**Kick-off memo: two-arm vineyard robot**

Viticulture colleges and research stations want to sample and harvest grapes without a person at every vine. We will build them a wheeled robot with two arms: one cuts, the other looks. We plan ten machines a year.

**In the row**
- No wider than 1.1 m at any steering angle. It turns end for end on a 2.0 m headland.
- Clears 300 mm along its middle, over ridges and prunings.
- Climbs 10° and travels at 2 m/s or more on the flat.
- On cross slopes up to 7°, one arm at a time works at full reach and load.
- Weighs 330 kg at most, for the stations' trailers.

**At the vine**
- Bunches hang 0.6 to 1.5 m above the ground. Each arm reaches at least 1.15 m and carries 12.5 kg, tool included.
- Cuts off a sprig about 60 mm long and 45 mm thick, and keeps hold of it.
- The stations' own tools must fit: ISO 9409-1-50-4-M6 plates, with 8-pin M8 plugs.

**Duty and surroundings**
- Works two hours, is back at work within ten minutes, and recharges overnight unattended. The stations' charging equipment is 48 V.
- Dust, rain and sun at 35 °C: IP54.
- People work in the same row. Stopping functions must reach PL d of ISO 13849, and a person at any corner must be able to stop the machine.

**Who makes it**
We are a small special-machine builder with ordinary job-shop machines and two fitters. We have no press tools or permanent moulds, and will not have any made for this. The stations do their own servicing with hand tools, so whatever wears or blows must be reachable without taking the machine apart.

# The design

**What the row and the vine ask**

Two load cases size most of the machine.
- **Arm stretched level.** The tool face can stand 613 + 572 + √(120² + 117²) = 1,353 mm from the shoulder. There 12.5 kg gives 12.5 × 9.81 × 1.353 = 166 Nm. The arm's own weight brings this to an estimated 272 Nm.
- **Robot about to tip onto two wheels.** I take 325 kg laden, which is cautious. Each wheel then carries 325 × 9.81 / 2 = 1.6 kN, and at a grip of 0.7 a side force of 1.1 kN.

**Design decisions**

1. **Four wheels, each steered and driven.** Front steering at 40° on the 990 mm wheelbase turns about a point 990 / tan 40° = 1,180 mm from the middle, so a U-turn needs over 3 m. Skid steering turns on the spot but tears the soil. Four wheels steered 59° do it without scrubbing. The range is ±100°, so the robot can also move sideways.

2. **Hub motors, and no axle across.** The middle stays free for prunings. Each motor gives 36 Nm on a 180 mm radius, so four push with 800 N. At 10°, with 5% rolling resistance, 325 kg needs 710 N.

3. **A sprung leg inboard of each wheel.** The wheel stands under its steering axis, and two 20 mm rods slide in sleeves 98 mm inboard.
   - Two 25 N/mm springs are squeezed 12 mm at rest and 32 mm at full bump. There they carry 2 × 25 × 32 = 1.6 kN, the tipping load.
   - With the side force pushing the wheel outward, the rods bend most at the lower bush: (1.6 kN × 98 + 1.1 kN × 242 mm) / 2 = 212 Nm each, or about 270 MPa. That calls for quenched and tempered 42CrMo4.

4. **Steering through a 3:1 spur pair.** Turning a standing wheel takes about 0.7 × 1.6 kN × 40 mm = 45 Nm at the tipping load. The drive peaks at 50 Nm and holds 20 Nm. Two taper roller bearings carry a hollow spindle, through which the wheel's cable passes. A pin and two screws end the travel.

5. **A flat battery in a drawer under the floor.** Inside the body it would take the room of the arm controllers. The 58 mm high pack leaves 334 mm under the drawer's handle at full bump; one twice as high would leave 276 mm and miss the target. Four screws free the drawer, and the pack plugs itself in at the far end. Nose contacts charge it at 8 A. The main switch must stay on, so the electronics take up to 3 A of that: 30 Ah / 5 A is six hours.

6. **Arms back to back on a gabled pedestal.** Both feet lean 50°, one forward and one back. This puts the shoulders 467 mm apart on a pedestal only 316 mm long. Upright arms at that spacing, on 190 mm feet, would need 657 mm of deck. The price is that the first joint carries weight too: 272 × sin 50° = 208 Nm. The shoulders stand 1.0 m above the ground, near the middle of the bunches' range.

7. **Three joint sizes for twelve joints.** Each arm has two large, one medium and three small joints, all with the same stack: frameless motor, 100:1 strain wave gear, slipping brake, two encoders and a drive board.

| Joint | Load, estimated | Holds without end |
|---|---|---|
| Large | 272 Nm | 3.8 × 101 × 0.73 = 280 Nm |
| Medium | 131 Nm | 135 Nm |
| Small | 25 Nm | 39 Nm |

   The gear's crossed-roller bearing carries the link, so no second bearing is needed.

8. **Cast housings, plain tubes.** A shoulder housing milled from solid would start as a block 169 by 151 mm in plan and be mostly hollowed out. Sand casting in A356 needs only a pattern and a core box, and three milled ends. The upper arm is a 108 × 3 mm tube; 272 Nm stresses it to 11 MPa.

9. **A welded steel box, with light covers.** Laser-cut walls of 3 mm locate by tabs in a 5 mm floor and top frame, so they need little jigging. A tube frame would need mitring and a full jig. Steel low down also resists tipping. Covers are 2 mm aluminium on sponge seals.

10. **A cutting hand and a looking hand.** Two nylon cups close round the sprig, and a blade in one shuts on an anvil in the other. At the tool socket's current limit the servo gives about 7 Nm, which is 109 N at the blade 64 mm away. The second arm carries a stereo camera beside its tool axis.

11. **Stopping.** Four buttons, two laser scanners and the radio control act on two channels through a safety relay. The drives brake first, and two contactors in series open 1 s later.

**Bought parts**

Gears, motors, bearings, hub motors, drives, controllers, battery, scanners, cameras, tyres, dampers and the radio control.

**Cables**

- Each arm's 48 V and data wires run through the hollow joints and are held on both sides of each.
- The camera's lead runs outside, held on every link, with a loop at each joint. It can be changed without opening the arm.
- The main looms of the end covers and the control panel part from the frame at plugs.

**Making**

- Laser cutting, folding and welding: frame, tunnel, drawer, covers.
- Sand casting, then milling: housings and elbow bends.
- Turning: flanges, shafts, spindles, rims, kingpin housings.
- Milling: gear cases, steering discs, cheeks, gables.
- Nylon powder printing: cups, caps, camera brackets, hub caps.
- Sawing: posts, tubes, and the two slotted rails with their legs.

**Assembly and service**

1. Weld and coat the frame.
2. Fit steering, legs and wheels.
3. Fit and wire the electrics while the sides are open.
4. Fit side covers, end covers and panels.
5. Fit the deck with its pedestal.
6. Build up the arms from the foot outward, threading the wires as each joint goes on.
7. Add tools, hatches, rails and the camera's lead; push in the battery drawer.

Blade fuses, contactors and computer are reached through the middle hatch, wheel and steering drives through the end panels, and the arm controllers and air filters behind the side covers. Two screws free the blade.

**Check against the brief**

| Target | Verdict |
|---|---|
| Ten a year | No press tools or permanent moulds; the two fitters' hours are still to be added up |
| Width 1.1 m | Met for the base: 960 mm over the tyres at the worst angle, square to the row; the arms must fold within 1.1 m |
| Headland 2.0 m | Met for the base: 1.63 m circle over the scanners; the arms must be folded inside it |
| Clearance 300 mm | Met: 334 mm at full bump |
| Climb 10° | Met on firm ground; soft soil to be tested |
| Speed 2 m/s | Met: 795°/s on a 180 mm radius is 2.5 m/s |
| Cross slope 7° | To be tested: one arm tips the robot at an estimated 17°, and full reach is allowed to 8° |
| Mass 330 kg | Open: 260 kg by estimate, perhaps nearer 300, only 9% under the limit; to be summed piece by piece, then weighed |
| Reach 1.15 m | Met: 613 + 572 + 120 = 1,305 mm to the last wrist axis |
| Bunches at 0.6 to 1.5 m | Met: with the wrist 0.5 m above or below the shoulder, 1.07 m of sideways reach is left |
| Load 12.5 kg | Not shown yet, and possible only with a limit in software. With forearm and wrist stretched level, a load centred 50 mm beyond the tool face would ask about 136 Nm of the elbow, which gives 135 Nm without end. Software, still to be written and told where each tool's load is centred, must therefore keep that point within 572 + 168 = 740 mm of the elbow, measured level: that asks 131 Nm, and with a load centred 100 mm out the tool face still reaches 613 + 740 − 100 = 1,253 mm. The large and medium joints then have 3% in hand, to be tested: the arm must be weighed and its motors' heating measured, and they need more torque if that falls short. A load centred 100 mm out asks about 25 + 12.5 × 9.81 × 0.08 = 35 Nm of the small joints, to be tested with their brakes |
| Sprig 60 × 45 mm | Fits: the hollow is 83 mm through, and over 75 mm long below the blade; the cut is to be tested |
| Tool plates and plugs | Met in size: four M6 on a 50 mm circle, and an 8-pin M8 socket. We must ask whether the stations' tools run on its 12 V, 2 A |
| Two hours' work | To be tested: 1,440 Wh allows 720 W on average |
| Ten-minute return | To be tested; it takes a second pack in a drawer of its own |
| Overnight charge | Met: about six hours, with the arms off |
| 48 V | Met by the pack: 15 cells × 3.2 V. The stations must tell us if their chargers stop at 15 × 3.65 = 54.8 V |
| IP54 | To be tested |
| 35 °C in the sun | To be tested: the fans carry off 450 W at a 14 K rise |
| PL d, stop at each corner | Buttons fitted at all four corners; PL d to be validated for the stops, and missed for the guard against tipping |
| Service with hand tools | Met for fuses, drives, battery and camera lead, and for the legs' bushes by the block: they are pressed in, so we stock guide blocks with their bushes in place, which the stations swap by undoing screws. Missed for the wires inside the arms, whose joints must be parted to change them |

**Trade-offs and open points**

- Both arms may reach out sideways fully loaded only on level ground. The inertial sensor enforces this. As a tip could crush someone in the row, this limit must reach PL d too, and with that one sensor it misses it. It takes two tilt sensors, and two switches at a rest for each arm: the safety relay must stop base and arms as soon as both arms are out of their rests on a slope, or either one is beyond 8°. On slopes the arms then look and cut by turns. Still to be worked out are a place for each rest, with the arm folded inside the turning circle, and inputs for the sensors and switches, as both of the relay's sockets are full.
- The camera's lead is a wearing part. Over whole turns, its first loop bends to an estimated 11 mm radius, where 30 mm or more is usual for a moving cable. Before release it needs a longer loop, or the first joint a smaller range.
- The wrist wires flex on a tight radius of 6 to 7 mm. Their life there is unknown: it must be tested, and wider curls or finer strands found if it is short.
- The camera's bracket can meet the forearm's housing. Turned toward it, the bracket touches at an estimated 21° of the fifth joint: 152 × sin 21° − 13 × cos 21° = 42 mm, half the housing's width there. With the hand turned 30° further, it can touch at over 40°. No single stop suits every pose, so software, not written yet, must work out the gap from the last three joints' angles, and stop the arm before it closes.
- The large brake slips at an estimated 330 to 430 Nm, just under the gear's 433 Nm peak; the medium one, at 160 to 205 Nm, can pass its gear's 204 Nm. The gears' own friction adds to both. Each brake is tested before its joint is closed, and needs a softer wave washer if it slips too late.

The model that follows has neither the guard against tipping nor the change to the camera's lead or first joint yet, and both hold up its release. Would the stations accept parting an arm's joint, with hand tools, whenever a wire inside it fails?

design.py (build123d, millimetres) builds the pieces and their assembly, and ends with product, the parts list, where each made piece names the folder of its shop programs. Its other words: bodies: what moves as one, the first standing still; joins: how the copies of a body hold; joints: a tree, each at 0 in the pose drawn; stops: copies that meet at the end of a range; couples: gears, screws, belts and cables; springs: their two ends; order: each copy with the way it comes from, and how far; show: about six seconds of the product at work; yearly: how many are made in a year; spec: the ratings, loads, sizes and flows of such a product; drives: what moves each axis; tools: tool points with their payload; harnesses: wires and cables with their ends, holds and runs, cut to length. Part 1 of 6:

FILE: design.py
"""Vineyard robot: a base on four steered and sprung wheels, with two six-axis arms back to back on a gabled pedestal."""

import math
from collections import defaultdict
from functools import cache

from build123d import *


class Sizes:
    """A named set of sizes."""

    def __init__(self, name, **sizes):
        self.name = name
        vars(self).update(sizes)


# ---------------------------------------------------------------- standard sizes
PITCH = {2: 0.4, 2.5: 0.45, 3: 0.5, 4: 0.7, 5: 0.8, 6: 1, 8: 1.25, 12: 1.75}  # ISO 261
CLEAR = {2: 2.4, 2.5: 2.9, 3: 3.4, 4: 4.5, 5: 5.5, 6: 6.6, 8: 9}  # ISO 273
CAP_HEAD = {2: (3.8, 1.5), 2.5: (4.5, 2), 3: (5.5, 2.5), 4: (7, 3), 5: (8.5, 4), 6: (10, 5), 8: (13, 6)}  # ISO 4762: head, key
BUTTON_HEAD = {3: (5.7, 2), 4: (7.6, 2.5), 5: (9.5, 3), 6: (10.5, 4), 8: (14, 5)}  # ISO 7380: head, key
SUNK_HEAD, SUNK_BY = 2.24, 0.3  # ISO 10642: head over thread; how far the head lies under the face
LEAD_IN, SLIP, PRESS, BOND = 0.5, 0.06, 0.04, 0.1  # chamfer; on the diameter: play of a pilot, interference, glue gap
SNUG, TIGHT, NOSE_PRESS = 0.02, 0.01, 0.03  # interference of a roller bearing's cup (N7), of thin rings (M6, k5), and of a wave generator or thin bush (r5)
SEATED, SLIDING, RUNNING = 0.01, 0.02, 0.2  # play of a clamped bearing in its seat (H6), of a floating one in its bore (G6), and of a tube in its steady bush
PUSH_IN = 0.2  # interference of a nylon post or plug in a drilled or laser-cut hole
KEYS = {5: (5, 3, 2.3), 6: (6, 3.5, 2.8), 10: (8, 5, 3.3)}  # DIN 6885, by width: height, depth in the shaft, depth in the hub

# ---------------------------------------------------------------- arms
SHOULDER_HEIGHT, UPPER_ARM, FOREARM, ELBOW_OFFSET, TOOL_REACH = 181, 613, 572, 137, 117
POSES = {"front": (27, 5, -135, -90, -108, 65), "rear": (-32, 1, 124, 62, 136, 12)}
COLLAR, MOUTH, LAND, SPLINE_FACE = 2, 2.5, 7.5, 6  # heights over a joint's output face
SEAL_CORD, SEAL_FROM, SEAL_GROOVE, SEAL_DEPTH = 2, 3.5, 2.65, 1.7
BEARING_WIDTH, LIP, REAR_PLATE, REAR_PILOT, REAR_BOSS, STANDOFF, BOARD = 7, 2, 4, 2, 4, 18, 1.6
PRELOAD, PRELOAD_THICK = 1, 0.3  # the wave washer behind the motor's floating bearing
KEEPER, KEEPER_BITE, KEEPER_SCREW, KEEPER_SCREWS = 1.5, 0.15, 6, 4  # the plate that clamps the motor's locating bearing, which stands proud of its seat
SPACER, STAR, WAVE, WAVE_FREE, WAVE_PRESS, CLIP_ROOM, STAR_TEETH = 4, 2, 2.5, 4, 0.2, 2.3, 6  # brake stack
ODD_SCREW = 8  # degrees by which one screw of each coupling stands out of step, so that it goes together one way only
GEAR_SCREWS, SPLINE_SCREWS, GASKET, GASKET_ROOM = 12, 16, 1.5, 1
ENCODER_HUB, ENCODER_LIP, ENCODER_HIGH, OUTPUT_RING, TAIL_BUSH = 2.5, 0.5, 5.5, 2, 6
SOLENOID, SOLENOID_EARS, BRAKE_PIN, PIN_HIGH, PIN_OUT, BRAKE_RIM = (14, 11, 9), 17, (4, 13.5), 4.5, 1.5, 8
STANDOFF_ANGLE, BRAKE_ANGLE, LEAD_ANGLE, BOARD_TURN = 60, 120, 240, 30
BUS_NOTCH, BUS_TIE_HOLE, BUS_POST, BUS_GRIP = 14, 3.8, (6, 22), 6
PLUG_PEGS, PLUG_PEG_D = [(-29.9, -53.5), (-8.1, -53.5)], 3  # of the large board's Mega-Fit socket
CAP_SLANT, CAP_WALL, CAP_SEAT, RIM_WALL, BAND_THICK, BAND_STRETCH, CROTCH = 10, 2.2, 6, 6.5, 1.5, 1, 3


def coupling(name, **sizes):
    """A spigot in a socket, held by a ring of radial screws under a rubber band."""
    c = Sizes(name, **sizes)
    c.neck, c.band_seat, c.depth = c.d - 2, c.d - 2 * BAND_THICK, c.spigot + 0.5
    c.hollow = c.socket - 2 * c.wall
    return c


def module(name, **sizes):
    """A joint of one size, with the levels of its stack over the output face."""
    s = coupling(name, **sizes)
    s.ring_from = LAND + 0.5 + s.screw
    s.teeth_to, s.brim = SPLINE_FACE + 1 + s.teeth, s.ring_from + s.ring
    s.bulkhead = s.brim + 3
    s.front_bearing = s.bulkhead - KEEPER_BITE
    s.lip, s.motor_floor = s.front_bearing + BEARING_WIDTH, s.bulkhead + BEARING_WIDTH + LIP
    s.core_from = s.motor_floor + 1 + s.winding
    s.rear = s.core_from + s.stack + s.winding + 3
    s.rear_bearing = s.rear - REAR_BOSS
    s.star_at = s.rear_bearing + BEARING_WIDTH + SPACER
    s.clip_at = s.star_at + STAR + WAVE
    s.encoder = s.clip_at + CLIP_ROOM
    s.board = s.rear + REAR_PLATE + STANDOFF
    s.bore, s.cap_circle, s.board_d = s.d - 2 * RIM_WALL, s.d - RIM_WALL, s.d - 2 * RIM_WALL - 2
    s.bearing, s.nose, s.rotor_seat = s.shaft + 12, s.shaft - 1, s.shaft + 3
    s.star, s.output_ring, s.motor_ring, s.tail = s.shaft + 18, s.shaft + 4, s.shaft + 19, s.tube - 1
    s.post_circle, s.lead_radius = s.board_d - 8, (s.stator - s.lead_hole) / 2 - 1.5
    s.solenoid_radius, s.bus_post = s.star / 2 + 2.5 + SOLENOID[0] / 2, (s.board_d - BUS_NOTCH) / 2 - 5
    return s


# Outside sizes stand first
LARGE = module("Large", d=151, band=13, cap=27, cap_screws=4, socket=137, spigot=14, wall=9, screw=5, radial_length=12, screws=8,
               gear=142, gear_circle=132, spline=118, spline_circle=100, flex=81, teeth=15, ring=21, floor=8, gear_length=35, output_length=16,
               stator=115, air_gap=70, stack=26, winding=5, shaft=35, groove=33, clip=1.5, clip_back=3.9, shaft_bore=28, tube=25, tube_bore=22, amps=18, lead_hole=10,
               washer=45, washer_thick=0.5, washer_turns=3, washer_force=825, keeper=62, keeper_circle=55, keeper_screw=3, grip=6.5)
MEDIUM = module("Medium", d=117, band=11, cap=23, cap_screws=4, socket=105, spigot=12, wall=7, screw=4, radial_length=10, screws=6,
                gear=110, gear_circle=102, spline=90, spline_circle=77, flex=62, teeth=12, ring=18, floor=6, gear_length=30, output_length=12,
                stator=85, air_gap=52, stack=22, winding=4, shaft=25, groove=23.9, clip=1.2, clip_back=3, shaft_bore=20, tube=18, tube_bore=15, amps=13, lead_hole=8.5,
                washer=33, washer_thick=0.35, washer_turns=4, washer_force=545, keeper=52, keeper_circle=45, keeper_screw=3, grip=3.5)
SMALL = module("Small", d=91, band=9, cap=20, cap_screws=3, socket=81, spigot=10, wall=6, screw=3, radial_length=8, screws=6,
               gear=80, gear_circle=74, spline=65, spline_circle=54, flex=43, teeth=9, ring=15, floor=6, gear_length=25, output_length=12,
               stator=60, air_gap=36, stack=13, winding=4, shaft=20, groove=19, clip=1.2, clip_back=2.6, shaft_bore=16, tube=14, tube_bore=11, amps=4.5, lead_hole=7,
               washer=26, washer_thick=0.3, washer_turns=3, washer_force=155, keeper=43, keeper_circle=37, keeper_screw=2, grip=3)
FORE = coupling("Forearm", d=104, band=11, socket=92, spigot=12, wall=7, screw=4, radial_length=10, screws=6)
MODULES = (LARGE, MEDIUM, SMALL)

# cross: from the output face to the branch's axis; branch: from the joint's axis to the branch's face; rim: on to the cap
SHOULDER = Sizes("Shoulder housing", size=LARGE, cross=83, branch=93, rim=66)
ELBOW = Sizes("Elbow housing", size=MEDIUM, cross=70, branch=74, rim=52)
WRIST_ONE = Sizes("Forearm housing", size=SMALL, cross=75, branch=60, rim=41)
WRIST = Sizes("Wrist housing", size=SMALL, cross=60, branch=60, rim=44)
BEND = Sizes("Elbow bend", cross=ELBOW.cross - ELBOW_OFFSET, branch=84, cuff=13, wall=7)
HOUSINGS = (SHOULDER, SHOULDER, ELBOW, WRIST_ONE, WRIST, WRIST)
FOOT_D, FOOT_CIRCLE, FOOT_SOLE, FOOT_RECESS, FOOT_DOWEL = 190, 170, 12, 19, 8
FOOT_HIGH = SHOULDER_HEIGHT - SHOULDER.cross
UPPER_TUBE = Sizes("Upper arm tube", d=108, wall=3, span=UPPER_ARM - SHOULDER.branch - ELBOW.branch)
FORE_TUBE = Sizes("Forearm tube", d=85, wall=2.5, span=FOREARM - BEND.branch - WRIST_ONE.branch)
UPPER_TUBE.ends = (Sizes("Shoulder flare", size=LARGE, tube=UPPER_TUBE, collar=5, high=24), Sizes("Upper arm ring", size=MEDIUM, tube=UPPER_TUBE, collar=3, high=7))
FORE_TUBE.ends = (Sizes("Forearm flare", size=FORE, tube=FORE_TUBE, collar=2, high=8), Sizes("Forearm ring", size=SMALL, tube=FORE_TUBE, collar=2, high=4))
TUBE_LAP = 25
TOOL_FACE, TOOL_CIRCLE, TOOL_RECESS, TOOL_PIN, TOOL_BOSS = 63, 50, 31.5, 6, 6.5  # ISO 9409-1-50-4-M6
TOOL_LENGTH, TOOL_PLATE, TOOL_SOCKET_AT = TOOL_REACH - WRIST.cross, 12, 22
SENSOR_D, SENSOR_HIGH, SENSOR_CIRCLES, SENSOR_WALL, TOOL_ROOM = 64, 11, (52, 19), 4, 77
SENSOR_SPIGOT, SENSOR_PILOT, SENSOR_PIN, SENSOR_CORD, SENSOR_SEAL_AT, SENSOR_PLUGS = 40, 1.5, 4, 1.5, 3, 7

# ---------------------------------------------------------------- tools
CUP_ROOT, CUP_TIP, CUP_LONG, CUP_FROM, CUP_ROUND, CUP_DROP = 98, 118, 80, 144, 14, 7  # over the rim: width at each end, length, start, corners; their middle under the neck's
CUP_WALL, CUP_FLOOR, CUP_SEAM, CUP_OPENS = 2.5, 6, 0.6, 50
CUP_ROWS = [(CUP_SEAM / 2, 0), (3, 0), (9, 4), (37, 9), (44, 15)]  # from the seam, and in from the rim: lip, flare, tapered side and bevelled back
NECK, ADAPTER, GRIPPER_TURN = (40, 40), 10, 45
SERVO, SERVO_FROM, SERVO_AXIS, HORN, HORN_D, HORN_CIRCLE = (33.5, 44, 58.5), 77, 122, 3, 26, 20
SERVO_SCREWS = [(y, z) for z in (SERVO_AXIS - 5, SERVO_FROM + 8) for y in (-12, 12)]
CUP_ARM, CUP_BRACE, YOKE = 8, 15, 5.5  # the fixed cup's arm at its foot and at the cup, and the moving cup's two arms
BLADE, BLADE_Y, BLADE_Z, BLADE_OUT, BLADE_SEAT, BLADE_SCREWS, ANVIL = (19, 38, 0.6), 34, 186, 5, 5, 24, (3, 8, 42)  # inside the cups
STEREO, STEREO_BASE, STEREO_SCREW = (125, 26, 30), 63, 7
WEDGE_AT, WEDGE_TILT, WEDGE_WEB, WEDGE_WALL, WEDGE_RIB, WEDGE_LEDGE, WEDGE_CHEEK = (84, 0, 74), 20, 6, 4, 16, 14, (-24, 26)
WEDGE_HOLES = [(0, 24, 12), (22, 26, 8), (10, 44, 8)]  # across, along, diameter
LEAD_D, STRAP, STRAPS = 4, (12, 1.5), {UPPER_TUBE: ((190, -20), (280, 0)), FORE_TUBE: ((225, -10), (330, -30))}  # along and round the rear arm's tubes
SADDLE, SADDLE_SLANT, SADDLES = (28, 1.5), 30, {0: 100, 4: -110, 5: -110}  # tie mounts on the rear arm's housings, by joint: how far round from the branch

# ---------------------------------------------------------------- body (the covers' inside faces)
HALF_LENGTH, HALF_WIDTH, NOSE_HALF, CORNER_Y = 638, 370, 175, 570
TOP_X, TOP_Y = 322, 410
FLOOR_Z, WAIST_Z, HOOD_Z, COVER_Z, TOP_Z = 465, 580, 705.9, 707, 715
PLATE, WALL, COVER = 5, 3, 2
UNDER_Z = FLOOR_Z - PLATE
DECK, DECK_END, DECK_SEAM = (620, 700, 10), 50, 0.5
DECK_Z = TOP_Z + PLATE + DECK[2]
SLOPE = math.degrees(math.atan2(COVER_Z - WAIST_Z, HALF_LENGTH - TOP_Y))
LEDGE, LEDGE_X = (92, 44), 128
CROSS_Y, LONG_X, TAB, TAB_PLAY = 372, 130, 40, 0.2
RIB_X, SILL_X, BEAM_Y, BEAM_HIGH, RIB_KNEE = 232, 366, 560.5, 60, (440, 100)  # a box round each kingpin
CROSS_TABS, LONG_TABS = (-230, 0, 230), (-180, 180)
CROSS_WINDOW, LONG_WINDOW, WINDOW_Z, LONG_WINDOWS = (220, 150), (170, 150), 125, (-265, 0, 265)
POST, POST_HIGH, POST_HOLES, SIDE_POSTS, NOSE_POST, CORNER_POST = 15, 95, (30, 75), (-330, 330), 140, 178
HATCH = [(310, -322), (182, -322), (158, -260), (158, -50), (200, 160), (310, 160)]
MIDDLE_HATCH, MIDDLE_HATCH_SCREWS = [(95, 75), (-95, 75), (-135, 265), (135, 265)], [(side * x, y) for side in (-1, 1) for x, y in ((85, 87), (119, 253))]
HATCH_THICK, HATCH_LAP, HATCH_GASKET, FRAME_WINDOWS = 8, 22, 3, ((-357, 50), (290, 357))
EAVE_SEAL, OVERHANG, SEAM_CORD, SEAM_SQUEEZE = (12, 10), 7, 5, 0.6  # the top frame laps over the covers' edges
WALL_X, WALL_Y, REST_Z = TOP_X + OVERHANG - EAVE_SEAL[0], TOP_Y + OVERHANG - EAVE_SEAL[0], (696, 703)  # the walls end at the seal; under it their noses back the covers
HATCH_SCREWS, HATCH_GAP = [(299, -305), (299, 145), (170, -255), (170, -55), (213, 145)], 1
DECK_SCREWS = [(side * x, y) for side in (-1, 1) for x, y in ((145, -245), (145, -90), (295, 250))]
DECK_BOLTS = [(side * 170, y) for side in (-1, 1) for y in (-336, 230)]  # their heads stand on the deck
DECK_END_SCREWS = [(x, 388) for x in (-165, 0, 165)]
PANEL = [(-167, 10), (167, 10), (303, 255), (115, 255), (62, 239), (-62, 239), (-115, 255), (-303, 255)]  # across and up the slope
PANEL_SCREWS = [(side * across, up) for side in (-1, 1) for across, up in ((156, 19), (130, 246), (280, 246))]
PANEL_THICK, PANEL_GAP, PANEL_GASKET, PANEL_POST = 4, 4, (13, 6), 7.1  # the panels stand on clinched posts, which set the gaskets' squeeze
OPENING, OPENING_ROUND, COAMING = [(-158, 36), (158, 36), (262, 222), (-262, 222)], 15, (3, 15)
UPPER_ROW, LOWER_ROW = 182, 85
PANEL_PARTS = [*[(name, -198 + 60 * k, UPPER_ROW) for k, name in enumerate(["Data socket"] * 2 + ["Stub aerial"] + ["Whip aerial"] * 3)],
               *[("Fuse holder", 163 + 26 * k, UPPER_ROW + 6) for k in range(3)], ("Main switch", 177, 131),
               *[(name, -153 + 40 * k, LOWER_ROW) for k, name in enumerate(["Key switch"] * 2 + ["Blue button", "Amber button"] + ["Green button"] * 3 + ["Black button"] * 2)]]
STEMS = defaultdict(lambda: 16, {"Data socket": 22, "Main switch": 22, "Stop button": 22, "Fuse holder": 12})  # IEC 60947-5-1 holes
STEM_LONG, STEM_PLAY, PANEL_NUT = 22, 0.4, 4
AERIALS = {"Stub aerial": (26, 24, 95), "Whip aerial": (11, 7, 160)}
LOOPS = {"Data socket": (34, 2.5, 0, 22, 19), "Stub aerial": (30, 5, -90, 24, 18), "Whip aerial": (30, 5, -90, 21, 18),
         "Key switch": (20, 1.5, 0, 0, 32)}  # tethers and key rings: diameter, cord, direction, how far out and up
CLINCH_HOLE, GROMMET_HOLE, NOSE_CABLE, DECK_SOCKET = 5.4, 14, 6, (-100, 30)
GROMMETS = {"Grommet": NOSE_CABLE, "Small grommet": 4.5, "Coax grommet": 3}  # bores
BLANKING_SCREWS = {"front": [(across, up) for across in (-70, 70) for up in (108, 160)], "rear": [(-164, 125)]}
BLANKING_PLUG, REAR_VENTS, PLUG_HOLE = (0, 160), [(0, 72), (17, 72), (17, 54)], 10
STOP_AT, SCANNER_GROMMETS, NOSE_GROMMET = (148, 68), [(100, 28), (122, 22)], (42, 16)  # along and up a corner facet
STRIP, STRIP_AT = (150, 7, 3), (90, 102)
CONTACT_PLATE, CONTACT, CONTACT_Z = (114, 72, 6), (80, 13, 2), 48
CONTACT_ROWS, CONTACT_SCREWS = (16, -4), [(across, up) for across in (-50, 50) for up in (-29, 29)]
BEACON_AT, BEACON_D, BEACON_FOOT, BEACON_HIGH, BEACON_LENS, BEACON_SCREWS, BEACON_STEM = (-197, 170), 72, 36, 70, 22, 56, 16
BEACON_HOLLOW, BEACON_SEAL, BEACON_GROOVE = 32, (40, 2), (3, 1.5)  # room for its nut, and an O-ring round the panel's hole
SCANNER_D, SCANNER_OUT, SCANNER_WIDE, SCANNER_LEVELS = 116, 78, 104, (-38, -31, 18, 72, 128)
SCANNER_SCREWS, SCANNER_PLUGS, FOLD_PLAY = [(32, 50), (58, 50)], 14, 0.6  # the play at each side of a unit in a folded channel
SCANNER_LID, LID_SCREWS = 62, [(side * across, out) for side in (-1, 1) for across, out in ((48, 43), (41, 108))]  # the seam of its terminal cover, and the screws in its top
BRACKET_FROM, BRACKET_TO, BRACKET_OUT, BRACKET = 20, 86, 62, 3
NOSE_CAMERA, NOSE_CAMERA_Y, NOSE_CAMERA_SCREWS = (168, 40, 26), 632, 100
SIDE_CAMERA, SIDE_CAMERA_AT, SIDE_CAMERA_TILT, SIDE_MOUNT_UP, SIDE_MOUNT_SCREWS, SIDE_MOUNT_PLATE = (90, 56, 26), (362, -30, 738), 42, 108, 70, 8
MAST_OUT, MAST_D, MAST_WALL, MAST_FROM, MAST_LONG, MAST_HOLDER, DISH_D = 34, 22, 2, 16, 220, 76, 106
SIDE_GROMMET, MAST_GROMMET = (150, 70), (270, 90)
RAIL, RAIL_X, RAIL_FROM, RAIL_LONG, RAIL_SLOT, RAIL_BORE = 30, 270, -690, 590, 8, 6.8
RAIL_SCREWS, LEG_HOLE, LEG_THREAD, LEGS = (-382, -337), 8.5, 20, {"Long leg": (-675, 208), "Short leg": (-578, 110)}
HANDLE, HANDLE_AT = (112, 16, 42), (255, 340)
HANDLE_SCREWS, HANDLE_FOOT = HANDLE[0] - 22, 8
DRAWER_HANDLE, DRAWER_GRIP, DRAWER_KNEE, DRAWER_CRANK = 53, 11, 14, 32  # under the drawer's top edge; thick; from this height on it is cranked down by this angle
REMOTE, REMOTE_ROUND, REMOTE_TAPER, REMOTE_AT, REMOTE_STOP = (138, 200, 84), 22, 7, (184, -200), (-42, 0, 112)
GUARD_LAP, GUARD_WALL, GUARD_SKIRT, GUARD_ARCH = 6, 14, 18, ((-76, 118), (-42, 151), (14, 168))  # the cheeks arch up from the brow, through these points
GUARD_WINDOW, GUARD_POST = ((12, 104), (28, 133), (48, 151)), 10  # its pointed end, its bow and its top; the post behind it takes the belt
JOYSTICKS, TOGGLES = [(-8, side * 48) for side in (-1, 1)], [(42, y) for y in (-60, -30, 0, 30, 60)]
BELT, BELT_Z, BELT_PAD, BELT_SAG = (34, 2.5), 127, (66, 9), 18  # wide and thick; it sags by this angle
BELT_WAY = [(0, -88), (22, -92), (48, -84), (56, -62), (42, -36), (34, 0)]  # from a post to its middle
PEDESTAL_Y, PEDESTAL_WIDE, PEDESTAL_PLATE, LEAN = -190, 180, 15, 50
SEAT_Y, SEAT_Z, SEAT_LONG, SEAT_SCREWS, CABLE_HOLE = 95, 155, 196, 82, 50
EAVE_Y, EAVE_Z = SEAT_Y + SEAT_LONG / 2 * math.cos(math.radians(LEAN)), SEAT_Z - SEAT_LONG / 2 * math.sin(math.radians(LEAN))
RIDGE_Y, RIDGE_Z = 2 * SEAT_Y - EAVE_Y, 2 * SEAT_Z - EAVE_Z
GABLE_X, GABLE_BOLTS = (PEDESTAL_WIDE - PEDESTAL_PLATE) / 2, (-105, -35, 35, 105)
SEAT_JOINT, SEAT_BEAD, FOOT_SEAL, FOOT_GROOVE = 2, 6, (145, 2), (3, 1.6)  # sealant round each arm's seat, and an O-ring under its foot
TUNNEL_HALF, TUNNEL_FROM, TUNNEL_TO, TUNNEL_Z, DRAWER_Z, DRAWER_PLATE = 114, -490, 310, 366, 431, 6  # the drawer passes under the nose camera
TRAY_LONG, TRAY_HIGH, TRAY_WINDOW, GLIDE, BATTERY = 700, 44, (80, 600), (20, 690, 3), (210, 680, 58)
TUNNEL_POST, TUNNEL_POST_HOLES = 60, (15, 45)
TRAY_HALF, BATTERY_SCREWS, BATTERY_PLUG, BATTERY_PLUG_Z = BATTERY[0] / 2 + 2 * FOLD_PLAY, (-280, 280), (50, 14, 20), 32
DOCK, DOCK_FLANGE, DOCK_SCREWS, DOCK_STUDS = (70, 24, 82), (130, 32, 6), (58, 11), (-39, -13, 13, 39)  # the battery's socket hangs through the floor
DOCK_Y = TUNNEL_FROM + (TRAY_LONG + BATTERY[1] + DOCK[1]) / 2 + 1

# ---------------------------------------------------------------- corners (x outward along the axle, heights over the ground)
TRACK, WHEELBASE, TYRE_D, TYRE_WIDE, CROWN, KNOB_ROWS, KNOB = 600, 990, 360, 128, 23, 36, 6
AXLE_Z = TYRE_D / 2
STEERED, STEER_RANGE = math.degrees(math.atan2(WHEELBASE, TRACK)), 100
RIM_D, RIM_LIP, RIM_WIDE, RIM_SKIN, BEAD_D = 203, 220, 96, 4, 198  # 8 inch bead seat
HUB_D, HUB_WIDE, HUB_FLANGE, HUB_CIRCLE, AXLE_D, AXLE_KEY = 160, 84, 190, 176, 20, 6
AXLE_NUT, AXLE_SOCKET = (32, 9), (17, 8)  # KMK 4, and the motor's M17 socket on the axle's end
HUB_CAP_D, HUB_CAP_OUT, HUB_CAP_CIRCLE, HUB_CAP_SLOTS = 212, 74, 56, 6
DISC_D, DISC_Z, DISC_THICK, DISC_PILOT, DISC_SLOT = 136, 407, 15, 40, (86, 22)
DISC_CIRCLE, DISC_SUNK = 108, 4.5  # the disc's screws stand outside the V-ring's track, and end inside the spindle's flange
LEG_X, LEG_THICK, LEG_WIDE, CHEEK = -98, 40, 100, 10
BLOCK_Z, BLOCK_HIGH, CARRIER_Z, CARRIER_HIGH, CARRIER_ROUND = 292, 60, 145, 63, 25
CHEEK_TOP_SCREWS, CHEEK_SIDE_SCREWS = (-108, -72), [(x, z) for x in (-13, 13) for z in (9, 49)]
ROD_D, ROD_Y, ROD_SEAT, BUSH_D, BUSH_LONG, DROOP, BUMP, SPRING_SEAT = 20, 23, 40, 23, 20, 10, 20, 10
SLEEVE_D, SLEEVE_FOOT, SLEEVE_FROM, SLEEVE_TO, SLEEVE_COLLAR = 29, 30.5, 246, 360, 3
WIPER, WIPER_SUNK, STOP_RING = (26, 4), 0.5, (21, 28, 2)  # the bump stop lands on a steel ring under the lower wiper
BUFFER, ROD_SCREW, ROD_WASHER = (40, 12), 8, 3  # the rebound buffer stands 4 mm over the sleeve; a dropping wheel squeezes it 3 mm, with 1.5 kN
SPRING_D, SPRING_WIRE, SPRING_COILS, SPRING_FREE, BUMP_STOP_D = 42, 5, 5, 83, 29  # 25 N/mm each
DAMPER_D, DAMPER_BODY, DAMPER_ROD, DAMPER_EYE = 22, 92, 8, (14, 24)  # 1.2 N s/mm, a third of critical for 60 kg on a corner's springs
DAMPER_Y, DAMPER_FROM, DAMPER_TO = -43, 175, 321  # on the leg's back, beside the hub cable
SPRING_FROM = CARRIER_Z + CARRIER_HIGH + SPRING_SEAT
SPRING_FITTED, ROD_TOP = BLOCK_Z - SLEEVE_COLLAR - SPRING_FROM, BLOCK_Z + BLOCK_HIGH + BUFFER[1] + DROOP
BORE_FROM, BORE_TO = SLEEVE_FROM + STOP_RING[2] + WIPER_SUNK + WIPER[1], SLEEVE_TO - WIPER_SUNK - WIPER[1]
SPINDLE_FLANGE, SPINDLE_Z, SPINDLE_PLATE, KINGPIN_D = 124, DISC_Z + DISC_THICK, 10, 120
SPINDLE_FACE = SPINDLE_Z + SPINDLE_PLATE
KINGPIN_Z, KINGPIN_TOP, KINGPIN_NECK, KINGPIN_CIRCLE = SPINDLE_FACE + 2, 482, 84, 102
STEER_BEARING, STEER_CUP, SPINDLE_BORE, GEAR_SEAT, SPINDLE_THREAD, LOCK_NUT = (40, 68, 19), 14.5, 24, 38, 35, (52, 9)  # 32008 X back to back, KMK 7
KINGPIN_SEAL, KINGPIN_GROOVE, SKIRT_GAP, CENTRING_RING = (80, 6, 9), 95, 1, 5  # V-ring VA-80 (seat, depth, fitted width) behind the housing's skirt
HUB_CABLE, SPINDLE_PLUG, SPINDLE_PLUG_Z, CABLE_SQUEEZE = 9, 12, KINGPIN_Z + 4, 0.5
HUB_PLUG, HUB_PLUG_LEAN, CLIP_X, CLIP = (21, 26, 36), 35, -108, (12, 1.5, 13)  # angled M17 plug (across, long, arm) and the clip on the disc (wide, thick, to its screw)
GEAR_MODULE, GEAR_TEETH, PINION_TEETH, GEAR_WIDE, GEAR_HUB, GEAR_BOSS, BACKLASH = 1.5, 72, 24, 14, 14, 16, 0.1
GEAR_CENTRES, GEAR_TOP = GEAR_MODULE * (GEAR_TEETH + PINION_TEETH) / 2, KINGPIN_TOP + GEAR_HUB + GEAR_WIDE
GEAR_KEY, PINION_BORE, PINION_KEY = (10, 25), 14, 5  # DIN 6885
STOP_PIN, STOP_PIN_LONG, STOP_CIRCLE = 6, 20, 80  # a pin in the gear meets a screw in the case at each end of the range
STOP_ANGLE = 180 - STEER_RANGE - 2 * math.degrees(math.asin(STOP_PIN / STOP_CIRCLE))
CASE_HIGH, CASE_WALL, CASE_ROOF, CASE_HOLE, CASE_ROOMS = 65, 4, 8, 32, (58, 30)
CASE_SCREWS = [(x, side * y) for x, y in ((-44, 47), (52, 49)) for side in (-1, 1)]
MOTOR_D, MOTOR_LONG, MOTOR_PILOT, MOTOR_CIRCLE = 42, 128, 40, 52

# ---------------------------------------------------------------- electrics
EAR, EAR_OUT = 3.5, 7
MOUTHS = {"RJ45": (14, 13.5), "USB-A": (16.5, 8.5), "USB-C": (12.5, 7), "SMA": (8.5, 8.5), "XT30": (11, 6), "XT60": (16, 9), "MR60": (19.5, 8.5), "JST PH 5": (12.5, 5),
          **{f"Mini-Fit 2x{n}": (4.2 * n + 2, 10) for n in (2, 3, 5)}, **{f"Micro-Fit 2x{n}": (3 * n + 1.5, 7.5) for n in (2, 3, 4, 8, 10)}}
MOUTH_DEEP = 3  # the sockets' contacts are left out
UNITS = {unit.name: unit for unit in (
    Sizes("Wheel drive", box=(80, 110, 30), at=[(x, y) for y in (-485, 485) for x in (-55, 55)],
          sockets={"supply": ("XT60", 15, -35), "can": ("Micro-Fit 2x2", -15, -35), "motor": ("MR60", 0, 40), "sensors": ("Micro-Fit 2x4", 0, 20)}),
    Sizes("Steering drive", box=(60, 70, 26), at=[(x, y) for y in (-465, 465) for x in (-150, 150)],
          sockets={"supply": ("XT30", 12, -18), "can": ("Micro-Fit 2x2", -12, -18), "motor": ("Mini-Fit 2x5", 0, 18)}),
    Sizes("Arm controller", box=(168, 400, 150), at=[(-225, 0), (225, 0)],
          sockets={"arm": ("Mini-Fit 2x3", 0, -40), "stops": ("Micro-Fit 2x2", 0, 0), "supply": ("XT60", 0, 40), "net": ("RJ45", 0, 185)}),
    Sizes("Computer", box=(180, 90, 55), at=[(0, 290)], sockets={"supply": ("Micro-Fit 2x2", 20, -30), "net": ("RJ45", -20, -30), "left": ("USB-A", -70, 0), "right": ("USB-A", 70, 0),
                                                                 "panel": ("USB-A", 50, 28), "wrist": ("USB-A", 0, 10), "nose 1": ("USB-A", -60, -30), "nose 2": ("USB-A", 60, -30)}),
    Sizes("Router", box=(130, 70, 30), at=[(-60, 105)], sockets={"supply": ("Micro-Fit 2x2", 50, -20), **{f"net {k}": ("RJ45", 20 * k - 70, 18) for k in range(1, 7)},
                                                                 **{f"aerial {k}": ("SMA", 20 * k - 52, -20) for k in range(1, 5)}}),
    Sizes("Radio receiver", box=(60, 70, 30), at=[(75, -165)], sockets={"supply": ("Micro-Fit 2x3", -15, 20), "aerial": ("SMA", 18, 0)}),
    Sizes("Safety relay", box=(100, 45, 70), at=[(-50, -160)], sockets={"io": ("Micro-Fit 2x10", -5, 0), "out": ("Micro-Fit 2x8", 32, -8)}),
    Sizes("Converter", box=(110, 90, 40), at=[(-45, -280)], sockets={"io": ("Mini-Fit 2x2", 35, 25)}),
    Sizes("Brake chopper", box=(120, 40, 36), at=[(0, 599)], sockets={"supply": ("XT60", 0, -8)}),
    Sizes("Inertial sensor", box=(40, 40, 22), at=[(70, -275)], sockets={"supply": ("Micro-Fit 2x2", 0, 0)}))}
TIE_STRIPS, TIE_STRIP_Z, TIE_STRIP_WIDE, TIE_PITCH, TIE_SLOT = (-360, -107, 165, 360), 590, 16, 15, 6
TIE_MOUNT, TIE_POST, TIE_POST_AT = (19, 4.5), 40, 23
CONTACTOR, CONTACTOR_STUDS, STUD, LUG, LINK_BAR = Sizes("Contactor", box=(54, 54, 55), at=[(38, 115), (96, 115)]), 26, 12, 1, (16, 2)
FAN, OUTLET = [Sizes(name, box=(105, 105, high), at=[(side * 230, y) for side in (-1, 1)]) for name, high, y in (("Filter fan", 45, -292), ("Outlet filter", 15, 292))]
AIR_WAY, GRILLE_SLOT, GRILLE_PITCH, GRILLE_SLOTS = 92, 8, 12, 8  # 100 m3/h in all, which carry 450 W of losses and sun off at 14 K
FUSE_BLOCK, FUSE_BLOCK_AT, FUSE_STUDS, FUSE_ROWS, FUSE_PITCH, FUSES = Sizes("Fuse block", box=(142, 70, 22)), (126, 660), (-58, 18), (19, 24), 10, 10  # on the long walls, under the middle hatch
POWER_BOARD, POWER_BOARD_Y, POWER_POSTS = (200, 140), -25, [(x, y) for x in (-94, 0, 94) for y in (-64, 0, 64)]
BUS, HEAVY_BUS, TOOL_BUS = ("+48V", "GND", "A", "B"), ("+48V", "GND", "A", "+48V", "GND", "B"), ("+12V", "GND", "A", "B")
PANEL_INPUTS = ("MUTE", "MANUAL", "BRAKES_OFF", "PC_ON", "FRONT_ARM_ON", "REAR_ARM_ON", "FRONT_ARM_OFF", "REAR_ARM_OFF")
BRANCHES = [("Steering drive", 0), ("Wheel drive", 0), ("Wheel drive", 1), ("Steering drive", 1)]  # at each end, from left to right
SUPPLIES = {"Wheel drive": ("AWG12 silicone", 13), "Steering drive": ("AWG20 silicone", 2.5), "Arm controller": ("AWG12 silicone", 16),
            "Brake chopper": ("AWG12 silicone", 2)}  # wire, amps without end


def cover_pins(end, start, stop):
    return (f"STOP1_{start}", f"STOP1_{stop}", f"STOP2_{start}", f"STOP2_{stop}", "AUX24", "GND", f"{end}_CLEAR1", f"{end}_CLEAR2", "FIELD1", "FIELD2",
            "AUX24", "LEFT_LAMP", "AUX24", "RIGHT_LAMP")


POWER_SOCKETS = {  # plug, place of pin 1, turn, nets from pin 1 onward
    "J1": ("Mini-Fit", (35, 50), 180, ("BAT", "MAIN", "GND", "GND")),
    "J2": ("Micro-Fit", (14, 56), 0, ("WAKE1", "WAKE2")),
    "J3": ("Micro-Fit", (24, -58), 0, ("CANH", "CANL", "AUX24", "GND") * 4),
    "J4": ("Micro-Fit", (-12, 56), 180, ("CANH", "CANL", "AUX24", "GND") * 4),
    "J5": ("Micro-Fit", (-36, -40), 0, ("AUX24", "GND") * 2),
    "J6": ("Micro-Fit", (-62, -36), 0, ("AUX24", "BEACON")),
    "J7": ("Mini-Fit", (-22, -56), 0, ("LOGIC", "+24V", "GND", "GND")),
    "J8": ("Mini-Fit", (34, 10), 0, ("CHARGE", "GND")),
    "J9": ("Micro-Fit", (-60, -58), 0, ("AUX24", "GND", "STOP1_OUT", "STOP1_IN", "STOP2_OUT", "STOP2_IN", "RESET", "FRONT_CLEAR1", "FRONT_CLEAR2", "REAR_CLEAR1", "REAR_CLEAR2",
                                        "RADIO1", "RADIO2", "MUTE", "MANUAL", "FIELD1", "FIELD2", "CANH", "CANL", "PRECHARGE")),
    "J10": ("Micro-Fit", (62, -58), 0, ("PC24", "GND", "RADIO1", "RADIO2", "CANH", "CANL", "PC24", "GND", "CANH", "CANL")),
    "J11": ("Micro-Fit", (-8, 30), 180, ("PC24", "GND", "CANH", "CANL", "PC24", "GND")),
    "J12": ("Micro-Fit", (-88, -46), 0, cover_pins("FRONT", "OUT", "MID")),
    "J13": ("Micro-Fit", (-64, 58), 180, cover_pins("REAR", "MID", "IN")),
    "J14": ("Micro-Fit", (-54, 34), 180, ("MAIN", "LOGIC", "+24V", "PC24", "+24V", "AUX24", "WAKE1", "WAKE2", "AUX24", "RESET", *PANEL_INPUTS)),
    "J15": ("Micro-Fit", (76, 36), 0, ("DRIVE", None))}


# ================================================================ features
UP, DOWN = (Align.CENTER, Align.CENTER, Align.MIN), (Align.CENTER, Align.CENTER, Align.MAX)
FLIP = Rot(180, 0, 0)


def half_section(*corners):
    """The sketch of a turned piece, from corners (diameter, z) or (diameter, z, chamfer)."""
    spots, points = [Vector(c[0] / 2, 0, c[1]) for c in corners], []
    for k, (corner, spot) in enumerate(zip(corners, spots)):
        beside = (spots[k - 1], spots[(k + 1) % len(spots)])
        points += [spot + (other - spot).normalized() * corner[2] for other in beside] if len(corner) > 2 else [spot]
    return Face(Wire.make_polygon(points))


def ring_section(bore, d, z0, z1, edge=None):
    return half_section(*[(*corner, edge) if edge and corner[0] else corner for corner in ((bore, z0), (d, z0), (d, z1), (bore, z1))])


def on_circle(d, z, count, first=0, down=False):
    """Places on a bolt circle; their z points out of the face."""
    return [Rot(0, 0, first + 360 * k / count) * Pos(d / 2, 0, z) * (FLIP if down else Location()) for k in range(count)]


def round_about(d, z, count, first=0):
    """Places round a cylinder; their z points outward."""
    return [place * Rot(0, 90, 0) for place in on_circle(d, z, count, first)]


def sink(places, *corners):
    """Cuts a round hollow of that half section at each place."""
    tool = Solid.revolve(half_section(*corners), 360, Axis.Z)
    add([place * tool for place in places], mode=Mode.SUBTRACT)


def drill(places, d, depth, above=0):
    sink(places, (0, above), (d, above), (d, -depth), (0, -depth))


def tap(places, m, depth, above=0):
    """Blind threads, with the core hole running on under them."""
    core, end = m - PITCH[m], depth + round(2.5 * PITCH[m], 1)
    sink(places, (0, above), (m, above), (m, -depth), (core, -depth), (core, -end), (0, -end - 0.3 * core))


def counterbore(places, m, sunk, depth):
    d = CAP_HEAD[m][0] + 1
    sink(places, (0, 0), (d, 0), (d, -sunk), (CLEAR[m], -sunk), (CLEAR[m], -depth), (0, -depth))


def countersink(places, m, depth):
    d = SUNK_HEAD * m + 2 * SUNK_BY
    sink(places, (0, 0.5), (d + 1, 0.5), (CLEAR[m], (CLEAR[m] - d) / 2), (CLEAR[m], -depth), (0, -depth))


def cut_mouth(plug, *places):
    with Locations(*places):
        Box(*MOUTHS[plug], MOUTH_DEEP, align=DOWN, mode=Mode.SUBTRACT)


def clipped(corners, origin, way):
    """What is left of a polygon behind a plane."""
    kept = []
    for a, b in zip(corners, corners[1:] + corners[:1]):
        p, q = (a - origin).dot(way), (b - origin).dot(way)
        kept += [a] * (p <= 0) + ([a + (b - a) * (p / (p - q))] if p * q < 0 else [])
    return kept


def fold(thickness, web, *flanges):
    """Sheet metal from the corners of its inside faces; a flange's first two corners are its bend, of radius one thickness."""
    web, flanges, folds = [Vector(p) for p in web], [[Vector(p) for p in flange] for flange in flanges], []
    middle, inward = sum(web, Vector()) / len(web), (web[1] - web[0]).cross(web[2] - web[0]).normalized()
    inward *= math.copysign(1, inward.dot(flanges[0][2] - middle))
    for flange in flanges:
        start, along = flange[0], (flange[1] - flange[0]).normalized()
        out, leg = [(v - along * v.dot(along)).normalized() for v in (start - middle, flange[2] - start)]
        angle = out.get_angle(leg)
        setback = thickness * math.tan(math.radians(angle / 2))
        web = clipped(web, start - out * setback, out)
        folds.append((start - out * setback, out.cross(inward), out, leg, angle, clipped(flange, start + leg * setback, -leg)))
    extrude(Face(Wire.make_polygon(web)), thickness, dir=-inward)
    for root, along, out, leg, angle, flange in folds:
        axis, foot = Axis(root + inward * thickness, along), min(p.dot(leg) for p in flange)
        edges = [p for p in web if abs((p - root).dot(out)) < 1e-6] + [p for p in flange if p.dot(leg) < foot + 1e-6]
        a, b = [root + along * u for u in sorted((p - root).dot(along) for p in edges)[1:3]]
        revolve(Face(Wire.make_polygon([a, b, b - inward * thickness, a - inward * thickness])), axis, angle)
        extrude(Face(Wire.make_polygon(flange)), thickness, dir=leg.cross(along))


def gear_outline(teeth):
    """Involute spur teeth of 20 degrees, the first on +x."""
    pitch = GEAR_MODULE * teeth / 2
    base, root, tip = pitch * math.cos(math.radians(20)), pitch - 1.25 * GEAR_MODULE, pitch + GEAR_MODULE

    def involute(r):
        angle = math.acos(min(base / r, 1))
        return math.tan(angle) - angle

    def flank(k, side):
        half = (math.pi * GEAR_MODULE / 2 - BACKLASH) / (2 * pitch) + involute(pitch)
        return [Vector(r, 0).rotate(Axis.Z, 360 * k / teeth + side * math.degrees(half - involute(r))) for r in (root, pitch, tip)]

    edges = []
    for k in range(teeth):
        rise, fall = flank(k, -1), flank(k, 1)[::-1]
        edges += [Edge.make_three_point_arc(*rise), Edge.make_line(rise[2], fall[0]), Edge.make_three_point_arc(*fall), Edge.make_line(fall[2], flank(k + 1, -1)[0])]
    return Face(Wire(edges))


# ================================================================ standard parts
@cache
def make_screw(standard, m, length):
    shank = [(m, -length, 0.1 * m), (0, -length)]
    with BuildPart() as screw:
        if standard == "ISO4762":
            (head, key), top = CAP_HEAD[m], m
            revolve(half_section((0, top), (head, top, 0.1 * m), (head, 0), (m, 0), *shank))
        elif standard == "ISO7380":
            (head, key), top = BUTTON_HEAD[m], 0.55 * m
            revolve(half_section((0, top), (0.5 * head, top), (0.85 * head, 0.55 * top), (head, 0.15 * top), (head, 0), (m, 0), *shank))
        else:
            head, key, top = SUNK_HEAD * m, BUTTON_HEAD[m][1], 0
            revolve(half_section((0, 0), (head, 0), (m, (m - head) / 2), *shank))
        with BuildSketch(Plane.XY.offset(top)):
            RegularPolygon(key / 2, 6, major_radius=False)
        extrude(amount=-0.4 * m, mode=Mode.SUBTRACT)
    return screw.part


@cache
def make_ring(bore, d, high, edge=None):
    """Washers, bushes, dowels and the like."""
    with BuildPart() as ring:
        revolve(ring_section(bore, d, 0, high, edge))
    return ring.part


def make_race(bore, d, wide, inner):
    """The balls are a ridge on the inner ring that runs in the outer ring's groove"""
    back, split = bore if inner else d, bore + 0.32 * (d - bore) + 0.1 * (not inner)
    with BuildPart() as race:
        revolve(half_section((back, 0, 0.3), (split, 0, 0.3), (split, wide / 2 - 1.5), (split + 3, wide / 2), (split, wide / 2 + 1.5), (split, wide, 0.3), (back, wide, 0.3)))
    return race.part


@cache
def make_taper_race(inner):
    """The cone, with its rollers, has its back on z = 0."""
    bore, d, wide = STEER_BEARING
    mouth = wide - STEER_CUP
    with BuildPart() as race:
        if inner:
            revolve(half_section((bore, 0, 1), (bore + 14, 0), (d - 4.1, mouth), (d - 11.1, wide), (bore, wide, 0.3)))
        else:
            revolve(half_section((d - 4, mouth), (d, mouth, 0.3), (d, wide, 1), (d - 11, wide)))
    return race.part


@cache
def make_o_ring(bore, cord):
    with BuildPart() as seal:
        Torus((bore + cord) / 2, cord / 2)
    return seal.part


@cache
def make_nut(m, flats, high):
    with BuildPart() as nut:
        with BuildSketch():
            RegularPolygon(flats / 2, 6, major_radius=False)
            Circle(m / 2, mode=Mode.SUBTRACT)
        extrude(amount=high)
    return nut.part


@cache
def make_lock_nut(thread, d, high):
    with BuildPart() as nut:
        revolve(ring_section(thread, d, 0, high))
        with PolarLocations(d / 2, 4):
            Box(4, 5, high, align=UP, mode=Mode.SUBTRACT)
    return nut.part


@cache
def make_clinch_nut():
    with BuildPart() as nut:
        revolve(half_section((4, -0.9), (5.4, -0.9), (5.4, 0), (7.9, 0), (7.9, 2), (4, 2)))
    return nut.part


@cache
def make_clinch_post():
    """Its head is pressed in flush, and is drawn as a thin collar"""
    d, high = PANEL_POST + PRESS, COVER + PANEL_GAP
    with BuildPart() as post:
        revolve(half_section((4, -high), (d, -high, 0.3), (d, 0), (8.7, 0), (8.7, 0.3), (4, 0.3)))
    return post.part


@cache
def make_insert():
    with BuildPart() as insert:
        revolve(ring_section(4, 5, -6, 0))
    return insert.part


@cache
def make_standoff(m, flats, high, stud):
    with BuildPart() as post:
        with BuildSketch():
            RegularPolygon(flats / 2, 6, major_radius=False, rotation=30)
        extrude(amount=high)
        Cylinder(m / 2, stud, align=DOWN)
        drill([Pos(0, 0, high)], m, 7)
    return post.part


@cache
def make_grommet(bore):
    with BuildPart() as grommet:
        revolve(half_section((bore, -COVER - 1.5, 1), (17, -COVER - 1.5, 1), (17, -COVER), (GROMMET_HOLE, -COVER), (GROMMET_HOLE, 0), (18, 0), (18, 2, 1), (bore, 2, 1)))
    return grommet.part


@cache
def make_hole_plug():
    with BuildPart() as plug:
        revolve(half_section((0, -5), (PLUG_HOLE + PUSH_IN, -5, LEAD_IN), (PLUG_HOLE + PUSH_IN, 0), (PLUG_HOLE + 3, 0), (PLUG_HOLE + 3, 2.5, 1), (0, 2.5)))
    return plug.part


@cache
def make_tie_mount():
    wide, high = TIE_MOUNT
    with BuildPart() as mount:
        Box(wide, wide, 1.5, align=UP)
        Box(9, 6, high, align=UP)
        with Locations((0, 0, 1.5)):
            Box(4.5, 6, 1.7, align=UP, mode=Mode.SUBTRACT)
    return mount.part


# ================================================================ arm: shells
def radial_places(c, d):
    *even, odd = round_about(d, -c.band / 2, c.screws, 180 / c.screws)
    return even + [Rot(0, 0, -ODD_SCREW) * odd]


def cut_socket(c, at):
    """The female half of a coupling: bore, seat of the band and countersunk holes."""
    sink([at], (0, 1), (c.socket + 3, 1), (c.socket, -LEAD_IN), (c.socket, -c.depth), (0, -c.depth))
    sink([at], (c.band_seat, 1), (c.d, 1), (c.d, -c.band), (c.band_seat, -c.band))
    countersink([at * place for place in radial_places(c, c.band_seat)], c.screw, (c.band_seat - c.socket) / 2 + 1)


def spigot_corners(c):
    """The male half of a coupling, from its hollow round to its shoulder."""
    return (c.hollow, -c.spigot, LEAD_IN), (c.socket - SLIP, -c.spigot, 0.8), (c.socket - SLIP, 0)


def branch_of(h):
    return Pos(h.branch, 0, h.cross) * Rot(0, 90, 0)


def rim_of(h):
    return Plane(Pos(0, 0, h.cross + h.rim) * Rot(0, -CAP_SLANT, 0))


def cap_screw_places(s, lift):
    spots = [place.position for place in on_circle(s.cap_circle, 0, s.cap_screws, 180 / s.cap_screws)]
    return [Pos(p.X, p.Y, lift + p.X * math.tan(math.radians(CAP_SLANT))) for p in spots]

@cache
def housing_body(h):
    """Barrel and branch, blended, and longer than the housing at all three ends."""
    s = h.size
    with BuildPart() as body:
        with Locations((0, 0, -20)):
            Cylinder(s.d / 2, h.cross + h.rim + 60, align=UP, rotation=(0, 0, 180))
        with BuildSketch(Plane.YZ):
            with Locations((0, h.cross)):
                Circle(s.neck / 2)
        extrude(amount=h.branch + 20)
        fillet(body.edges().filter_by(GeomType.BSPLINE), CROTCH)
    return body.part


@cache
def branch_room(h):
    """The cored hollow of the branch, and its window to the room under the cap"""
    s = h.size
    with BuildPart() as room:
        with BuildSketch(Plane.YZ.offset(0.3 * s.d)):
            with Locations((0, h.cross)):
                Circle(s.socket / 2 - 2.5)
        extrude(amount=h.branch - 0.3 * s.d)
        Cylinder(s.d / 2, s.rear + REAR_PLATE, align=UP, mode=Mode.SUBTRACT, rotation=(0, 0, 180))
        with Locations((0, 0.5 * s.d, h.cross), (0, -0.5 * s.d, h.cross)):
            Box(0.92 * s.d, 0.56 * s.d, s.d, mode=Mode.SUBTRACT)
    return room.part


def housing_bores(h):
    """(diameter, from, to) of each bore, from the output end: gear, bearing, lip, winding, stator, electronics"""
    s = h.size
    levels = (MOUTH, s.bulkhead, s.lip, s.motor_floor, s.core_from, s.rear, h.cross + h.rim + 20)
    return list(zip((s.gear + SLIP, s.bearing + SEATED, s.bearing - 3, s.stator - 4, s.stator + BOND, s.bore), levels, levels[1:]))


def keeper_screw_places(s, z):
    return on_circle(s.keeper_circle, z, KEEPER_SCREWS, 45, down=True)


@cache
def make_housing(h):
    s = h.size
    with BuildPart() as housing:
        add(housing_body(h))
        split(bisect_by=Plane.XY.offset(MOUTH))
        split(bisect_by=rim_of(h), keep=Keep.BOTTOM)
        split(bisect_by=Plane.YZ.offset(h.branch), keep=Keep.BOTTOM)
        bores = housing_bores(h)
        revolve(half_section((0, MOUTH), *[(d, z) for d, *ends in bores for z in ends], (0, bores[-1][2])), mode=Mode.SUBTRACT)
        for mouth, d in ((Pos(0, 0, MOUTH) * FLIP, bores[0][0]), (Pos(0, 0, s.bulkhead) * FLIP, bores[1][0]), (Pos(0, 0, s.rear), s.stator + BOND)):
            sink([mouth], (0, 0), (d + 2 * LEAD_IN, 0), (d - 1, -LEAD_IN - 0.5), (0, -LEAD_IN - 0.5))
        add(branch_room(h), mode=Mode.SUBTRACT)
        cut_socket(s, branch_of(h))
        tap(on_circle(s.gear_circle, s.bulkhead, GEAR_SCREWS, 180 / GEAR_SCREWS, down=True), s.screw, s.gear_length - s.ring - 1)
        tap(keeper_screw_places(s, s.bulkhead), s.keeper_screw, KEEPER_SCREW - KEEPER + 1)
        tap(on_circle(s.post_circle, s.rear, 3, STANDOFF_ANGLE), 3, 7.5)
        tap(cap_screw_places(s, h.cross + h.rim), 3, 7.5, above=1)
    return housing.part


def bend_sections(inset):
    """Circles from the elbow's cuff round to the forearm's, which fan out from the crook."""
    reach, drop, sections = BEND.branch - BEND.cuff, -BEND.cross - BEND.cuff, []
    for angle in range(0, 91, 15):
        sin, cos = math.sin(math.radians(angle)), math.cos(math.radians(angle))
        radius = (MEDIUM.neck * cos**2 + FORE.neck * sin**2) / 2
        crook = Vector(reach - (reach - MEDIUM.neck / 2) * cos, 0, -BEND.cuff - (drop - FORE.neck / 2) * sin)
        outward = Vector(-cos, 0, -sin)
        sections.append(Face(Wire.make_circle(radius - inset, Plane(crook + outward * radius, -outward, (sin, 0, -cos)))))
    return sections


@cache
def bend_body(inset, stock=0):
    with BuildPart() as body:
        sections = bend_sections(inset)
        loft(sections)
        extrude(sections[0], BEND.cuff + stock, dir=(0, 0, 1))
        extrude(sections[-1], BEND.cuff + stock, dir=(1, 0, 0))
    return body.part


@cache
def make_elbow_bend():
    with BuildPart() as bend:
        add(bend_body(0))
        add(bend_body(BEND.wall, 1), mode=Mode.SUBTRACT)
        cut_socket(MEDIUM, Location())
        cut_socket(FORE, branch_of(BEND))
    return bend.part


def dome_section(s, inset):
    r, high = s.d / 2 + 0.6 - inset, s.cap - inset
    with BuildSketch(Plane.XZ) as section:
        with BuildLine():
            Polyline((0, high), (0, 0), (r, 0), (r - 0.16 * s.cap, high - 0.2 * s.cap))
            TangentArc((0, high), (r - 0.16 * s.cap, high - 0.2 * s.cap), tangent=(1, 0))
        make_face()
        fillet(section.vertices().sort_by(Axis.X)[-2], 0.36 * s.cap - inset)
    return Rot(0, -CAP_SLANT, 0) * section.sketch


@cache
def make_cap(s):
    rim = Plane(Rot(0, -CAP_SLANT, 0))
    axis = Axis((0, 0, 0), rim.z_dir)
    with BuildPart() as cap:
        revolve(dome_section(s, 0), axis)
        revolve(dome_section(s, CAP_WALL), axis, mode=Mode.SUBTRACT)
        revolve(rim.location * half_section((s.bore - 4.5, -2), (s.bore - 0.6, -2, LEAD_IN), (s.bore - 0.6, 0), (s.d - 2, 0), (s.d - 2, 2.5), (s.bore - 4.5, 2.5)), axis)  # lip
        for place in cap_screw_places(s, 1.5):
            add(Solid.make_cylinder(5, s.cap, Plane(place)) & Solid.revolve(dome_section(s, CAP_WALL / 2).face(), 360, axis))
        revolve(rim.location * ring_section(s.bore - 0.6, s.d - 3.2, -1, GASKET_ROOM), axis, mode=Mode.SUBTRACT)
        sink(cap_screw_places(s, CAP_SEAT), (0, s.cap), (6.4, s.cap), (6.4, 0), (CLEAR[3], 0), (CLEAR[3], -CAP_SEAT - 1), (0, -CAP_SEAT - 1))
        for place in cap_screw_places(s, CAP_SEAT):
            with Locations(place * Rot(0, 0, math.degrees(math.atan2(place.position.Y, place.position.X))) * Pos(4, 0, 0)):
                Box(8, 5.6, s.cap, align=UP, mode=Mode.SUBTRACT)
    return cap.part


@cache
def make_gasket(s):
    """Closed-cell EPDM sponge: it runs inside the cap's screws, and the cap's edge limits its squeeze to a third"""
    with BuildPart() as gasket:
        with BuildSketch():
            Circle(s.d / 2 - 2)
            Circle(s.bore / 2 - 0.3, mode=Mode.SUBTRACT)
            for p in (place.position for place in cap_screw_places(s, 0)):
                with Locations(Pos(p.X / math.cos(math.radians(CAP_SLANT)), p.Y) * Rot(0, 0, math.degrees(math.atan2(p.Y, p.X))) * Pos(3, 0)):
                    SlotCenterToCenter(6, 3.2, mode=Mode.SUBTRACT)
        extrude(amount=GASKET)
    return gasket.part


@cache
def make_band(c):
    with BuildPart() as band:
        revolve(ring_section(c.band_seat - BAND_STRETCH, c.d, -c.band + 0.2, -0.2))
    return band.part


@cache
def make_foot():
    with BuildPart() as foot:
        revolve(half_section((LARGE.socket, 0, LEAD_IN), (FOOT_D, 0, LEAD_IN), (FOOT_D, FOOT_SOLE + 2), (LARGE.neck, FOOT_HIGH - LARGE.band - 3), (LARGE.neck, FOOT_HIGH), (LARGE.socket, FOOT_HIGH)))
        cut_socket(LARGE, Pos(0, 0, FOOT_HIGH))
        with BuildSketch(Plane.XY.offset(FOOT_SOLE)):
            with PolarLocations(FOOT_CIRCLE / 2 + 15, 4, 45):
                SlotCenterToCenter(30, FOOT_RECESS)
        extrude(amount=FOOT_HIGH, mode=Mode.SUBTRACT)
        drill(on_circle(FOOT_CIRCLE, FOOT_SOLE, 4, 45), 8.5, FOOT_SOLE)
        sink(on_circle(FOOT_CIRCLE, 0, 2, down=True), (0, 0), (FOOT_DOWEL + 0.03, 0), (FOOT_DOWEL + 0.03, -8), (FOOT_DOWEL - 0.2, -8), (FOOT_DOWEL - 0.2, -9), (0, -11.3))
    return foot.part


def tube_length(tube):
    return tube.span - sum(end.high for end in tube.ends)


@cache
def make_link_tube(tube):
    with BuildPart() as link:
        revolve(ring_section(tube.d - 2 * tube.wall, tube.d, 0, tube_length(tube)))
    return link.part


@cache
def make_tube_end(end):
    c, plug = end.size, end.tube.d - 2 * end.tube.wall - 3 * BOND
    bore, top = min(round(plug) - 7, c.hollow), end.high + TUBE_LAP
    throat = [(bore, end.high - 3), (c.hollow, 0)] if bore < c.hollow else []
    with BuildPart() as ring:
        revolve(half_section(*spigot_corners(c), (c.neck, 0), (c.neck, end.collar), (end.tube.d, end.high), (plug, end.high), (plug, top, 1), (bore, top, LEAD_IN), *throat))
        drill(radial_places(c, c.socket), c.screw, c.wall + 0.5)
    return ring.part


def sensor_pins(z, down):
    """Two pins in each face of the sensor carry the wrist's torque."""
    return on_circle(SENSOR_CIRCLES[0], z, 2, 90, down)


TOOL_POST = Pos(-30, 0, TOOL_PLATE - TOOL_LENGTH + SENSOR_HIGH + SENSOR_WALL)  # the bus is tied to it


@cache
def make_tool_housing():
    end = TOOL_PLATE - TOOL_LENGTH
    seat = end + SENSOR_HIGH
    with BuildPart() as housing:
        revolve(half_section((TOOL_ROOM, 0), (SMALL.neck, 0), (SMALL.neck, end + 0.5, 2), (SENSOR_D + 1, end + 0.5, LEAD_IN), (SENSOR_D + 1, seat), (SENSOR_SPIGOT, seat, 0.3),
                             (SENSOR_SPIGOT, seat + SENSOR_WALL), (TOOL_ROOM, seat + SENSOR_WALL)))
        cut_socket(SMALL, Location())
        drill(on_circle(SENSOR_CIRCLES[0], seat + SENSOR_WALL, 4, 45), CLEAR[4], SENSOR_WALL)
        drill(sensor_pins(seat, True), SENSOR_PIN + 0.01, SENSOR_WALL)
        drill([TOOL_POST], BUS_TIE_HOLE, SENSOR_WALL)
        drill(round_about(SMALL.neck, -TOOL_SOCKET_AT, 1), 8, 8)
    return housing.part


@cache
def make_tool_flange():
    """The face, at z = 0, is ISO 9409-1-50-4-M6."""
    with BuildPart() as flange:
        revolve(half_section((0, -6), (TOOL_RECESS, -6), (TOOL_RECESS, 0, LEAD_IN), (TOOL_FACE, 0, LEAD_IN), (TOOL_FACE, -TOOL_BOSS), (SMALL.socket, -TOOL_BOSS, 1.5),
                             (SMALL.socket, -TOOL_PLATE, LEAD_IN), (SENSOR_D, -TOOL_PLATE, 0.3), (SENSOR_D, SENSOR_PILOT - TOOL_PLATE), (0, SENSOR_PILOT - TOOL_PLATE)))
        sink(sensor_pins(SENSOR_PILOT - TOOL_PLATE, True), (0, 0), (SENSOR_PIN + 0.01, 0), (SENSOR_PIN + 0.01, -6), (SENSOR_PIN - 0.2, -6), (0, -7.1))
        drill(on_circle(TOOL_CIRCLE, 0, 4, 45), 6, TOOL_PLATE)
        drill(on_circle(TOOL_CIRCLE, 0, 1), TOOL_PIN + 0.01, TOOL_PLATE)
        countersink(on_circle(SENSOR_CIRCLES[1], -6, 4), 4, 6)
    return flange.part


SENSOR_THREADS = on_circle(SENSOR_CIRCLES[0], SENSOR_HIGH, 4, 45) + on_circle(SENSOR_CIRCLES[1], -SENSOR_PILOT, 4, down=True)
SENSOR_BUS, SENSOR_TOOL = [Pos(side * SENSOR_PLUGS, 0, SENSOR_HIGH + SENSOR_PILOT) * Rot(0, 0, 90) for side in (-1, 1)]
